We run the drone-racing league for the region's secondary schools and are tendering for the bare frame of a 5-inch camera-piloted racing quadcopter.
Schools fit their own motors, boards, camera and battery, and pupils crash often.

1. Supply 200 frames a year at no more than €60 each. We expect a small model shop that routs sheet in short runs. Such shops can't cut carbon laminate, and we won't fund moulds.
2. League class: 240 mm between diagonally opposite motor axes, with 127 mm propellers turning 25 mm above the motor base. They must not touch the frame at full thrust.
3. Motors weigh 30 g, pull 10 N each, and bolt down with M3 screws on 16 and 19 mm spacings. The shaft end below the base is 7 mm across.
4. The bare frame weighs at most 160 g and carries 450 g of equipment.
5. The bare frame fits a case of 220 x 220 x 45 mm.
6. It takes a board stack 25 mm tall on the standard 30.5 mm square (M3), a camera 19 mm wide that tilts up to 40 degrees, and an SMA antenna socket (1/4-36 thread). The receiver and video transmitter are held with cable ties.
7. A 180 g battery, 35 mm wide, is held by a 20 mm strap that can shift 20 mm fore and aft for balance.
8. Crash damage should stay in a cheap part that a pupil can change at the field with one hand tool, without disturbing the boards. Schools should need only one kind of crash spare.
9. Motor wires are taped along the structure. A chafed wire must not short through the part it is taped to.
10. Use is outdoors, 0 to 35 °C, often landing in wet grass.
11. All fasteners are standard metric items from any stockist.

# The design

**What full thrust and a crash ask**

Four motors at 10 N lift about 0.6 kg, so full thrust is nearly 7 times the weight. The 180 g battery then presses on its seat with about 12 N; I allow 13 N. Each motor also bends its support upward. A hard landing pushes the same way, much harder. The frame therefore needs a planned weak link, and that link has to be the spare part.

**A true X with four loose arms**

A 240 mm diagonal in a true X puts the motors 169.7 mm apart both ways, leaving 43 mm between propeller discs. A stretched layout of 192 x 144 mm has the same diagonal, but leaves only 17 mm between the closer discs. The true X wins.

One sheet with the arms cut in one piece would save screws, but a broken arm would scrap the sheet and strip out the boards. I use four separate arms on a bottom plate, with a top plate above on posts. Each arm is symmetric about its length, so one spare fits any corner.

The clear height between the plates is 30 mm, for the 25 mm stack and the strap under the roof. Over the screw heads the frame is 36.8 mm high, and over the motor pads 198.5 mm square.

**Arms that fold before the plates**

A 2 mm arm in 7075 aluminium would weigh about the same as a 5 mm polycarbonate one and be twice as stiff. It loses because motor wires are taped along it, and a chafed wire would short through it. Polycarbonate insulates.

From the outer root screws to the motor is 73.4 mm. The inner screw lies 13.9 mm further in, so full thrust loads the inner end with 10 x 73.4 / 13.9 = 53 N. The weakest section is beside the 7.5 mm hole in the middle of the root, where about 7.6 mm of width is left. With the 53 N acting 8.2 mm away and the bevel allowed for, it sees about 15 MPa, against a yield of about 60 MPa.

That section starts to yield at about 40 N on the pad and folds at about 1.5 times that, 60 N. Over the 87 mm to the inner screw this puts about 5.2 N m on the plates. A 6 mm arm would put 1.44 times as much on them, 7.5 N m, which is more than the bottom plate bears. A 4 mm arm would bend twice as far. So the arm is 5 mm thick, 15 mm wide at the neck and about 27 mm at the pad.

**Plates without carbon**

At its inner screw the bottom plate's lobe is at least 24 mm wide, less a 3.2 mm hole. At 2 mm thick the section modulus is 20.8 x 2² / 6 = 13.9 mm³. In 7075-T6, at 500 MPa, that bears 6.9 N m, so the arm folds first even without help from the top plate. In 6061-T6, at about 276 MPa, it would bear 3.8 N m and depend on the top plate's help. Glass-epoxy of equal stiffness would be half as thick again and save no weight.

The top plate is 1.5 mm. Between the strap slots a strip 33 mm wide spans 62 mm, from the front inner posts to the outer posts behind the slots. The battery's 13 N gives 13 x 62 / 4 = 200 N mm, or 16 MPa.

**Holding plastic with three screws**

Three M3 screws on a 16 mm triangle hold each root. Thrust pries the two outer posts with 63 N together, 32 N each. With two screws in line, one would take all 63 N.

Each screw passes up through the bottom plate and the arm into a 5 mm aluminium standoff. The standoff's end bears on only 9.3 mm² of plastic. Tightened to 0.075 N m above the running torque, a screw clamps with about 125 N, or 13.4 MPa, which polycarbonate should bear for good. The 0.45 N m used on the metal joints would crush it at 81 MPa. Liquid thread locker cracks polycarbonate, so the lower screws carry a dry nylon patch.

**Places for the pupils' equipment**

- **Motors:** four slots at 45 degrees to the arm cover spacings from 16 to 19 mm, round an 8 mm hole for the shaft end.
- **Camera:** the nose posts leave 23 mm between them. A fork in the top plate, 20 mm wide and 29.5 mm deep, opens the view upward. Two small slots in the bottom plate take the holder.
- **Battery:** two 43 mm slots let a 20 mm strap shift by 23 mm. They lie toward the tail, so that the battery balances the camera. At 36 mm apart they leave 2 mm of web beside the rear inner screw holes.
- **Antenna:** a tab behind the tail has a 6.5 mm hole.
- **Cables:** slots near the tail of both plates take ties. Motor wires run along the arms and in between the posts. Boards stand on nylon posts, since scratched anodising conducts.

**Making 200 sets from sheet**

At 800 arms a year, a €6,000 mould would add €7.50 to each arm in the first year, or €30 a frame: half the price. Routing needs no mould. All screw lead-ins are on one face of each plate, so each is drilled, slotted and cut out in one set-up, then tumbled and anodised black. The 2 mm slots set the largest cutter there. Arms are cut with their film on, and a 0.8 mm bevel on the upper edge stays clear of the standoffs.

**Bought parts**

- Twelve 25 mm standoffs stand on the arms.
- Four 30 mm standoffs stand at nose and tail. They equal a short standoff plus an arm, so the top plate stays flat; the arm is held to ±0.1 mm for this.
- Twelve M3 x 12 and twenty M3 x 6 button screws all take a 2 mm hexagon key. They engage 4 to 5 mm of thread. All are A2 stainless steel, as blackened ones would rust in wet grass.

**Assembly and a field repair**

The bottom plate lies in a nest that is open below. Pins through the root hole and motor hole set each arm's direction. Each standoff is held while its screw is driven from below. The end posts follow, then the top plate with sixteen screws.

To change an arm, the pupil unbolts the motor, takes out three lower screws and slides the arm out sideways. The standoffs stay on the top plate and the boards stay put. The new arm's screws are turned only about 10 degrees past the seat, since the key can easily crush the plastic.

**Check against the brief**

1. Price: not costed. Routed arms, single set-ups and stock posts serve it, but quotes for 200 sets must show before release whether a frame stays within €60 and a spare arm is cheap. No carbon and no mould: met.
2. Diagonal of 240 mm: met. Propeller clearance: 4.5 mm to the top plate at rest. At full thrust the arm tilts by about 0.065 rad, which moves the disc inward by 25 x 0.065 = 1.6 mm. Play and give at the root take more, so about 2 mm should remain; to be tested.
3. Motor fit: met. Thrust: met for strength, at 15 MPa; fatigue round the root holes is to be tested.
4. Mass: met, at about 145 g (plates 66, arms 41, standoffs 17, screws 21). Payload: met, at 16 MPa under the battery; the boards and camera, about 150 g, load the thicker bottom plate less.
5. Case: met, at 198.5 x 198.5 x 36.8 mm.
6. Boards: met, on a 30.5 mm square, where a 25 mm stack leaves 5 mm of height for nylon posts and strap. Antenna fit: met, with a 6.5 mm hole for the 6.35 mm thread. Ties: met, with 8 x 2 mm slots. Camera width: met, at 19 mm in the 20 mm fork. The view at 40 degrees is to be tested with the schools' holder.
7. Strap: met, with 23 mm of shift.
8. One key, boards untouched: met, apart from the motor's own screws. A leaflet with each frame, still to be written, must ask for M3 button screws there too, which take the same 2 mm key; their length has to suit the motor's threads. One kind of spare: missed, as a crash can bend the antenna tab, which across its hole bears only about 17 N at the tip of a 60 mm antenna. Before release the tab must be made strong enough for a flexible antenna to fold first, unbroken; the force this takes has to be measured, and the added metal must fit in the 15 g left. The model still has the weak tab. Arm failing first: to be tested, as it rests on hand sums.
9. Wires: met along the arms. Inside the cage they pass metal posts and plates, so the leaflet must tell schools to sleeve them there.
10. Weather: met for the screws, to be tested for the rest. All 32 screws are stainless steel. Plates and posts are anodised; how scratched anodising lasts beside stainless steel belongs in the test.
11. Fasteners: met for thread and size. The nylon-patched screws may have to be ordered, as not every stockist keeps them. Will the league accept that for these sixteen?

These weak spots stay open:

- **Soft arms.** The shank alone lets the motor rise 3.2 mm at full thrust. With 35 g of motor and propeller it swings below 50 Hz. Test flights must show whether the flight controller copes; if not, the neck has to be wider.
- **Fading clamp.** The plastic may relax to half its clamp, and further in the cold. What is left at 0 °C has to be measured. Arm screws need checking after a day and after crashes. The leaflet must say so, give the 10 degrees for tightening them and rule out liquid thread locker, on the motor screws too.
- **Arm direction.** Screw play lets an arm fitted without the nest sit up to 1.7 mm off at the motor. One arm should be flown set like that.
- **Top screws.** They have no locking patch. If they work loose in flight, they need a lock that doesn't turn the standoffs when the cage is opened.

design.py (build123d, millimetres) builds the pieces and their assembly, and ends with product, the parts list, where each made piece names the folder of its shop programs. Its other words: bodies: what moves as one, the first standing still; joints: a tree, each at 0 in the pose drawn; order: each copy with the way it comes from, and how far; part_of: the larger machine; carries: the load of its use; yearly: how many are made in a year; spec: the ratings, loads, sizes and flows of such a product; tools: tool points with their payload; tolerances: datums, sizes and fits that matter, by piece.

FILE: design.py
"""5" Predator: the bare frame of an FPV racing quadcopter, a true X with the nose toward -y."""
from math import cos, radians, sin, sqrt

from build123d import *


# Layout
MOTOR_DIAGONAL = 240
ARM_ANGLES = (45, 135, 225, 315)
ROOT_RADIUS = 42  # middle of the frame to the middle of an arm root
ROOT_PITCH = 16  # side of the triangle of screws at an arm root
ROOT_HOLE_D = 7.5  # through both plates and the arm
END_POST_X = 14
END_POST_Y = 66

# Screws: ISO 7380 M3 button heads
THREAD_D = 3
THREAD_PITCH = 0.5
CLEARANCE_D = 3.2  # 0.2 of play; the screws' chamfered tips lead them through the arms
LEAD_IN = 0.3  # at the plates' screw holes, under the heads
HEAD_D = 5.7
HEAD_H = 1.65
HEAD_RIM_H = 0.25
HEAD_TOP_D = 2.6
HEAD_DOME_R = 3.2
SOCKET_AF = 2
SOCKET_DEPTH = 1.1
TIP_CHAMFER = 0.35
SHORT_SCREW_L = 6
ARM_SCREW_L = 12

# Both plates
EAR_R = 4  # round the nose and tail posts
WAIST_W = 56
WAIST_FILLET = 8
LOBE_REACH = 52
LOBE_CROWN_R = 28
LOBE_CORNER_R = 4
LOBE_FILLET = 3.5  # where a lobe meets the spine
TIE_SLOT_W = 2
TIE_SLOT_L = 8
TIE_SLOT_X = 15
TIE_SLOT_Y = 46

# Top plate
TOP_T = 1.5
FORK_DEPTH = 29.5
FORK_FILLET = 7
STRAP_SLOT_W = 3
STRAP_SLOT_L = 43
STRAP_SLOT_R = 1.2
STRAP_SLOT_SPACING = 36
STRAP_SLOT_Y = 10.5
TAB_R = 6
TAB_FILLET = 3
ANTENNA_Y = 74.5
ANTENNA_D = 6.5  # SMA bulkhead socket, 1/4-36 UNS

# Bottom plate
BOTTOM_T = 2
NOTCH_DEPTH = 13.5
NOTCH_FILLET = 9
BOARD_PITCH = 30.5  # standard 30.5 x 30.5 M3 pattern of a flight controller stack
CAMERA_SLOT_L = 6  # as wide as the tie slots
CAMERA_SLOT_X = 8
CAMERA_SLOT_Y = -40.5

# Arm
ARM_T = 5
ARM_T_TOLERANCE = 0.1  # plus or minus, so that arm and short standoff match a long standoff
ARM_BEVEL = 0.8  # round the upper edge; it stays clear of the standoffs' seats
ROOT_LOBE_R = 3.5
ROOT_FLANK_R = 20
ROOT_FILLET = 5
NECK_W = 15
NECK_X = 33.5  # from the middle of the root
NECK_R = 140
PAD_R = 13.7
PAD_LEAD = 1  # the pad's rim is centred this far beyond the motor
SCALLOP_R = 12  # in each side of the pad
SCALLOP_FLOOR = 12.7  # from the motor's axis
TIP_NOTCH_R = 9
TIP_NOTCH_FLOOR = 13.1  # from the motor's axis
PAD_FILLET = 2
MOTOR_HOLE_D = 8  # clears the motor's shaft end and circlip
MOTOR_PITCHES = (16, 19)  # standard 16 x 19 M3 base of a 22xx motor, either way round
MOTOR_SLOT_ANGLE = 45

# Standoffs: stock round M3 spacers, female at both ends
STANDOFF_D = 5
SHORT_STANDOFF_L = 25
STANDOFF_CHAMFER = 0.15
THREAD_DEPTH = 7.5  # 2.5 beyond the tip of the longest screw
THREAD_LEAD_IN = 0.1  # beyond the major diameter

# Sizes that follow
ARM_L = MOTOR_DIAGONAL / 2 - ROOT_RADIUS
LONG_STANDOFF_L = SHORT_STANDOFF_L + ARM_T
SPINE_W = 2 * (END_POST_X + EAR_R)
FORK_W = 2 * (END_POST_X - EAR_R)
END_Y = END_POST_Y + EAR_R
LOBE_W = ROOT_PITCH + 2 * LOBE_CORNER_R
MOTOR_SLOT_RADIUS = sum(MOTOR_PITCHES) / 4
MOTOR_SLOT_TRAVEL = (MOTOR_PITCHES[1] - MOTOR_PITCHES[0]) / 2
BOTTOM_Z = HEAD_H  # the frame stands on its lower screw heads
DECK_Z = BOTTOM_Z + BOTTOM_T
ARM_TOP_Z = DECK_Z + ARM_T
TOP_Z = DECK_Z + LONG_STANDOFF_L
ROOF_Z = TOP_Z + TOP_T


def polar(radius, angle, centre=(0, 0)):
    return centre[0] + radius * cos(radians(angle)), centre[1] + radius * sin(radians(angle))


def root_screws(centre=(0, 0), angle=0):
    """The three screws of an arm root; the first lies toward the middle of the frame."""
    return [polar(ROOT_PITCH / sqrt(3), angle + turn, centre) for turn in (180, 300, 60)]


def pair(x, y):
    return [(-x, y), (x, y)]


ROOTS = [polar(ROOT_RADIUS, angle) for angle in ARM_ANGLES]
MOTORS = [polar(MOTOR_DIAGONAL / 2, angle) for angle in ARM_ANGLES]
ARM_POSTS = [post for root, angle in zip(ROOTS, ARM_ANGLES) for post in root_screws(root, angle)]
NOSE_POSTS = pair(END_POST_X, -END_POST_Y)
END_POSTS = NOSE_POSTS + pair(END_POST_X, END_POST_Y)
POSTS = ARM_POSTS + END_POSTS
BOARD_HOLES = pair(BOARD_PITCH / 2, -BOARD_PITCH / 2) + pair(BOARD_PITCH / 2, BOARD_PITCH / 2)
TIE_SLOTS = pair(TIE_SLOT_X, TIE_SLOT_Y)
STRAP_SLOTS = pair(STRAP_SLOT_SPACING / 2, STRAP_SLOT_Y)
CAMERA_SLOTS = pair(CAMERA_SLOT_X, CAMERA_SLOT_Y)


def corners_at(sketch, x):
    """The corners of a sketch that lie at x on either side of the centre line."""
    return sketch.vertices().filter_by(lambda v: abs(abs(v.X) - x) < 1e-4)


def plate_outline(fork_depth, fork_fillet):
    """What both plates share: spine, waist, four lobes and a forked nose."""
    with BuildSketch() as lobe:
        Rectangle(LOBE_REACH + LOBE_CORNER_R, LOBE_W, align=(Align.MIN, Align.CENTER))
        with Locations((LOBE_REACH - LOBE_CROWN_R, 0)):
            Circle(LOBE_CROWN_R, mode=Mode.INTERSECT)
        fillet(lobe.vertices().filter_by(lambda v: v.X > ROOT_RADIUS and abs(v.Y) > ROOT_PITCH / 2), LOBE_CORNER_R)
    with BuildSketch() as outline:
        Rectangle(SPINE_W, 2 * END_POST_Y)
        with Locations((0, END_POST_Y)):
            SlotOverall(SPINE_W, 2 * EAR_R)
        Rectangle(WAIST_W, WAIST_W)
        with PolarLocations(0, len(ARM_ANGLES), ARM_ANGLES[0]):
            add(lobe.sketch)
        fillet(corners_at(outline, WAIST_W / 2), WAIST_FILLET)
        fillet(corners_at(outline, SPINE_W / 2).filter_by(lambda v: abs(v.Y) < ROOT_RADIUS), LOBE_FILLET)
        with Locations((0, -END_Y)):
            RectangleRounded(FORK_W, 2 * fork_depth, fork_fillet, mode=Mode.SUBTRACT)
        with Locations(*NOSE_POSTS):
            Circle(EAR_R)
    return outline.sketch


def make_top_plate():
    with BuildPart() as plate:
        with BuildSketch() as outline:
            add(plate_outline(FORK_DEPTH, FORK_FILLET))
            with Locations((0, END_POST_Y)):  # antenna tab
                SlotCenterPoint((0, 0), (0, ANTENNA_Y - END_POST_Y), 2 * TAB_R)
            fillet(corners_at(outline, TAB_R).filter_by_position(Axis.Y, END_POST_Y, END_Y), TAB_FILLET)
            with Locations(*STRAP_SLOTS):
                RectangleRounded(STRAP_SLOT_W, STRAP_SLOT_L, STRAP_SLOT_R, mode=Mode.SUBTRACT)
            with Locations(*TIE_SLOTS):
                SlotOverall(TIE_SLOT_L, TIE_SLOT_W, rotation=90, mode=Mode.SUBTRACT)
        extrude(amount=TOP_T)
        with Locations(Plane.XY.offset(TOP_T)):
            with Locations(*POSTS):
                CounterSinkHole(CLEARANCE_D / 2, CLEARANCE_D / 2 + LEAD_IN, counter_sink_angle=90)
            with Locations(*ROOTS):
                Hole(ROOT_HOLE_D / 2)
            with Locations((0, ANTENNA_Y)):
                Hole(ANTENNA_D / 2)
    return plate.part


def make_bottom_plate():
    with BuildPart() as plate:
        with BuildSketch():
            add(plate_outline(NOTCH_DEPTH, NOTCH_FILLET))
            with Locations(*TIE_SLOTS):
                SlotOverall(TIE_SLOT_L, TIE_SLOT_W, rotation=90, mode=Mode.SUBTRACT)
            with Locations(*CAMERA_SLOTS):
                SlotOverall(CAMERA_SLOT_L, TIE_SLOT_W, rotation=90, mode=Mode.SUBTRACT)
        extrude(amount=BOTTOM_T)
        with Locations(*[Location((x, y), (180, 0, 0)) for x, y in POSTS + BOARD_HOLES]):  # lead-ins on the underside
            CounterSinkHole(CLEARANCE_D / 2, CLEARANCE_D / 2 + LEAD_IN, counter_sink_angle=90)
        with Locations(*ROOTS):
            Hole(ROOT_HOLE_D / 2)
    return plate.part


def make_arm():
    """Origin in the middle of the root, motor along +x. It is symmetric, so it fits any corner, bevel up."""
    screws = root_screws()
    shoulder_x = screws[1][0]
    with BuildSketch() as root:  # three round lobes with hollow flanks between them
        with BuildLine():
            for start, end in zip(screws, screws[1:] + screws[:1]):
                RadiusArc(start, end, ROOT_FLANK_R + ROOT_LOBE_R)
        make_face()
        offset(amount=ROOT_LOBE_R)
    with BuildPart() as arm:
        with BuildSketch() as outline:
            with Locations((shoulder_x, 0)):  # waisted shank
                Rectangle(ARM_L - shoulder_x, 2 * PAD_R, align=(Align.MIN, Align.CENTER))
            with Locations((NECK_X, NECK_W / 2 + NECK_R), (NECK_X, -NECK_W / 2 - NECK_R)):
                Circle(NECK_R, mode=Mode.SUBTRACT)
            with Locations((ARM_L, 0)):  # lobed motor pad
                with Locations((PAD_LEAD, 0)):
                    Circle(PAD_R)
                with PolarLocations(SCALLOP_FLOOR + SCALLOP_R, 2, 90):
                    Circle(SCALLOP_R, mode=Mode.SUBTRACT)
                with Locations((TIP_NOTCH_FLOOR + TIP_NOTCH_R, 0)):
                    Circle(TIP_NOTCH_R, mode=Mode.SUBTRACT)
            fillet(outline.vertices().filter_by(lambda v: v.X > ARM_L - PAD_R and abs(v.Y) > 1), PAD_FILLET)
            add(root.sketch)
            fillet(outline.vertices().filter_by_position(Axis.X, shoulder_x + 1, NECK_X - 1), ROOT_FILLET)
            with Locations((ARM_L, 0)):
                with PolarLocations(MOTOR_SLOT_RADIUS, 4, MOTOR_SLOT_ANGLE):
                    SlotCenterToCenter(MOTOR_SLOT_TRAVEL, CLEARANCE_D, mode=Mode.SUBTRACT)
        extrude(amount=ARM_T)
        chamfer(arm.faces().sort_by(Axis.Z)[-1].outer_wire().edges(), ARM_BEVEL)
        with Locations(*screws):
            Hole(CLEARANCE_D / 2)
        Hole(ROOT_HOLE_D / 2)
        with Locations((ARM_L, 0)):
            Hole(MOTOR_HOLE_D / 2)
    return arm.part


def standoff(length):
    """A round spacer along z with a blind M3 thread in each end."""
    with BuildPart() as post:
        Cylinder(STANDOFF_D / 2, length, align=(Align.CENTER, Align.CENTER, Align.MIN))
        chamfer(post.edges().filter_by(GeomType.CIRCLE), STANDOFF_CHAMFER)
        with Locations(Location((0, 0, 0), (180, 0, 0)), Location((0, 0, length))):
            CounterSinkHole(THREAD_D / 2, THREAD_D / 2 + THREAD_LEAD_IN, THREAD_DEPTH, counter_sink_angle=90)
    return post.part


def make_short_standoff():
    return standoff(SHORT_STANDOFF_L)


def make_long_standoff():
    return standoff(LONG_STANDOFF_L)


def button_screw(length):
    """ISO 7380 M3: origin under the head, shank toward -z."""
    with BuildPart() as screw:
        with BuildSketch(Plane.XZ):
            with BuildLine():
                Polyline((HEAD_TOP_D / 2, HEAD_H), (0, HEAD_H), (0, -length), (THREAD_D / 2 - TIP_CHAMFER, -length),
                         (THREAD_D / 2, TIP_CHAMFER - length), (THREAD_D / 2, 0), (HEAD_D / 2, 0), (HEAD_D / 2, HEAD_RIM_H))
                RadiusArc((HEAD_TOP_D / 2, HEAD_H), (HEAD_D / 2, HEAD_RIM_H), HEAD_DOME_R)
            make_face()
        revolve(axis=Axis.Z)
        with BuildSketch(Plane.XY.offset(HEAD_H)):
            RegularPolygon(SOCKET_AF / 2, 6, major_radius=False)
        extrude(amount=-SOCKET_DEPTH, mode=Mode.SUBTRACT)
    return screw.part


def make_short_screw():
    return button_screw(SHORT_SCREW_L)


def make_arm_screw():
    return button_screw(ARM_SCREW_L)


if __name__ == "__main__":
    top_plate, bottom_plate, arm = make_top_plate(), make_bottom_plate(), make_arm()
    short_standoff, long_standoff = make_short_standoff(), make_long_standoff()
    short_screw, arm_screw = make_short_screw(), make_arm_screw()
    assembly = Compound(children=[
        Location((0, 0, BOTTOM_Z)) * bottom_plate,  # Bottom plate-1
        *[Location((x, y, DECK_Z), angle) * arm for (x, y), angle in zip(ROOTS, ARM_ANGLES)],  # Arm
        *[Location((x, y, ARM_TOP_Z)) * short_standoff for x, y in ARM_POSTS],  # Short standoff
        *[Location((x, y, DECK_Z)) * long_standoff for x, y in END_POSTS],  # Long standoff
        Location((0, 0, TOP_Z)) * top_plate,  # Top plate-1
        *[Location((x, y, BOTTOM_Z), (180, 0, 0)) * arm_screw for x, y in ARM_POSTS],  # Arm screw
        *[Location((x, y, BOTTOM_Z), (180, 0, 0)) * short_screw for x, y in END_POSTS],  # Lower end screw
        *[Location((x, y, ROOF_Z)) * short_screw for x, y in POSTS],  # Top screw
    ])


def copies(name, places):
    return [f"{name}-{n}" for n in range(1, len(places) + 1)]


def bought_standoff(length, grams):
    return {"bought": f"round aluminium spacer D{STANDOFF_D} x {length}, M{THREAD_D} female both ends, red anodised",
            "material": "aluminium 6061-T6", "finish": "#e0301c anodised aluminium", "grams": grams,
            "threads": [{"male": False, "d": THREAD_D, "pitch": THREAD_PITCH, "from": [0, 0, mouth], "to": [0, 0, end]}
                        for mouth, end in ((0, THREAD_DEPTH), (length, length - THREAD_DEPTH))]}


def post_steps(post, screw, numbers):
    """One robot sets a standoff down and holds it in soft jaws, while the other drives its screw from below."""
    return [step for n in numbers for step in ({"put": [f"{post}-{n}"], "from": [0, 0, 1], "travel": 35},
                                               {"put": [f"{screw}-{n}"], "from": [0, 0, -1], "travel": 15})]


def arm_steps(n):
    """An arm is screwed down at its three posts before the next one is laid on."""
    return [{"put": [f"Arm-{n}"], "from": [0, 0, 1], "travel": 40},
            *post_steps("Short standoff", "Arm screw", range(3 * n - 2, 3 * n + 1))]


PLATE_MATERIAL = "aluminium 7075-T6"
MOTOR_THRUST = 10  # N, a 2205 motor with a 5-inch propeller on four cells
PAYLOAD_KG = 0.45  # the owner's drives, electronics and battery
BATTERY_LOAD = 13  # N, a 180 g pack on the top plate at full thrust

product = {
    "name": "5-inch FPV racing quadcopter frame",
    "yearly": 200,
    "part_of": "FPV racing quadcopter",
    "pieces": {
        "Top plate": {"folder": "top_plate", "material": PLATE_MATERIAL, "finish": "#2b2b2b anodised aluminium"},
        "Bottom plate": {"folder": "bottom_plate", "material": PLATE_MATERIAL, "finish": "#2b2b2b anodised aluminium"},
        "Arm": {"folder": "arm", "material": "PC", "finish": "#35324c clear plastic"},  # smoke-tinted
        "Short standoff": bought_standoff(SHORT_STANDOFF_L, 1.0),
        "Long standoff": bought_standoff(LONG_STANDOFF_L, 1.3),
        # The lower screws stay in and are locked by a dry patch, as liquid locker cracks polycarbonate
        "Arm screw": {"bought": f"ISO7380 M{THREAD_D}x{ARM_SCREW_L} A2 with nylon locking patch", "finish": "stainless steel"},
        "Lower end screw": {"bought": f"ISO7380 M{THREAD_D}x{SHORT_SCREW_L} A2 with nylon locking patch", "finish": "stainless steel"},
        # The top screws clamp metal on metal and run free, so that the owner opens the cage without turning a standoff
        "Top screw": {"bought": f"ISO7380 M{THREAD_D}x{SHORT_SCREW_L} A2", "finish": "stainless steel"},
    },
    # The frame is sold bare and rigid: its four pads fix the rotor axes, and the owner adds motors, boards, cables and battery.
    "bodies": {"frame": []},
    "joints": [],
    "tools": [{"on": "Top plate-1", "at": [0, 0, ROOF_Z], "payload_kg": PAYLOAD_KG}],
    "carries": [{"on": ["Top plate-1"], "newtons": BATTERY_LOAD}],
    # The frame is built upright in a nest that is open below. The nest carries the bottom plate and the four pads, and its pins
    # in the root holes and motor holes locate and clock each arm. Every screw is driven home in the step that brings it.
    # Arm screws: the driver measures each patch's running torque and adds 0.075 N m (by hand: 10 degrees past the seat). That is
    # 125 N, four times what full thrust pries a post with, and 13.4 MPa on the polycarbonate, which bears 14 for good.
    # All other screws take 0.45 N m. A top screw's thread passes 0.25 N m to its standoff, whose end grips the top plate with 0.45,
    # so none reaches the arm. A standoff that is turned takes its arm screw along (patch 0.1 N m, head 0.06), and the clamp stays.
    "order": [
        {"put": ["Bottom plate-1"]},
        *[step for n in range(1, len(ROOTS) + 1) for step in arm_steps(n)],
        *post_steps("Long standoff", "Lower end screw", range(1, len(END_POSTS) + 1)),
        {"put": ["Top plate-1"], "from": [0, 0, 1], "travel": 40},
        {"put": copies("Top screw", POSTS), "from": [0, 0, 1], "travel": 55},
    ],
    "tolerances": {"Arm": {"general": "ISO 2768-mK", "datums": [[NECK_X, 0, 0]],
                           "features": [{"at": [NECK_X, 0, ARM_T], "place": ARM_T_TOLERANCE}]}},
    "spec": {
        "grams": 145,
        "mates": [["Bottom plate-1", f"holes {BOARD_PITCH}"]],
        "loads": [{"on": name, "newtons": MOTOR_THRUST, "way": [0, 0, 1], "at": [x, y, ARM_TOP_Z]}
                  for name, (x, y) in zip(copies("Arm", ROOTS), MOTORS)],
    },
}
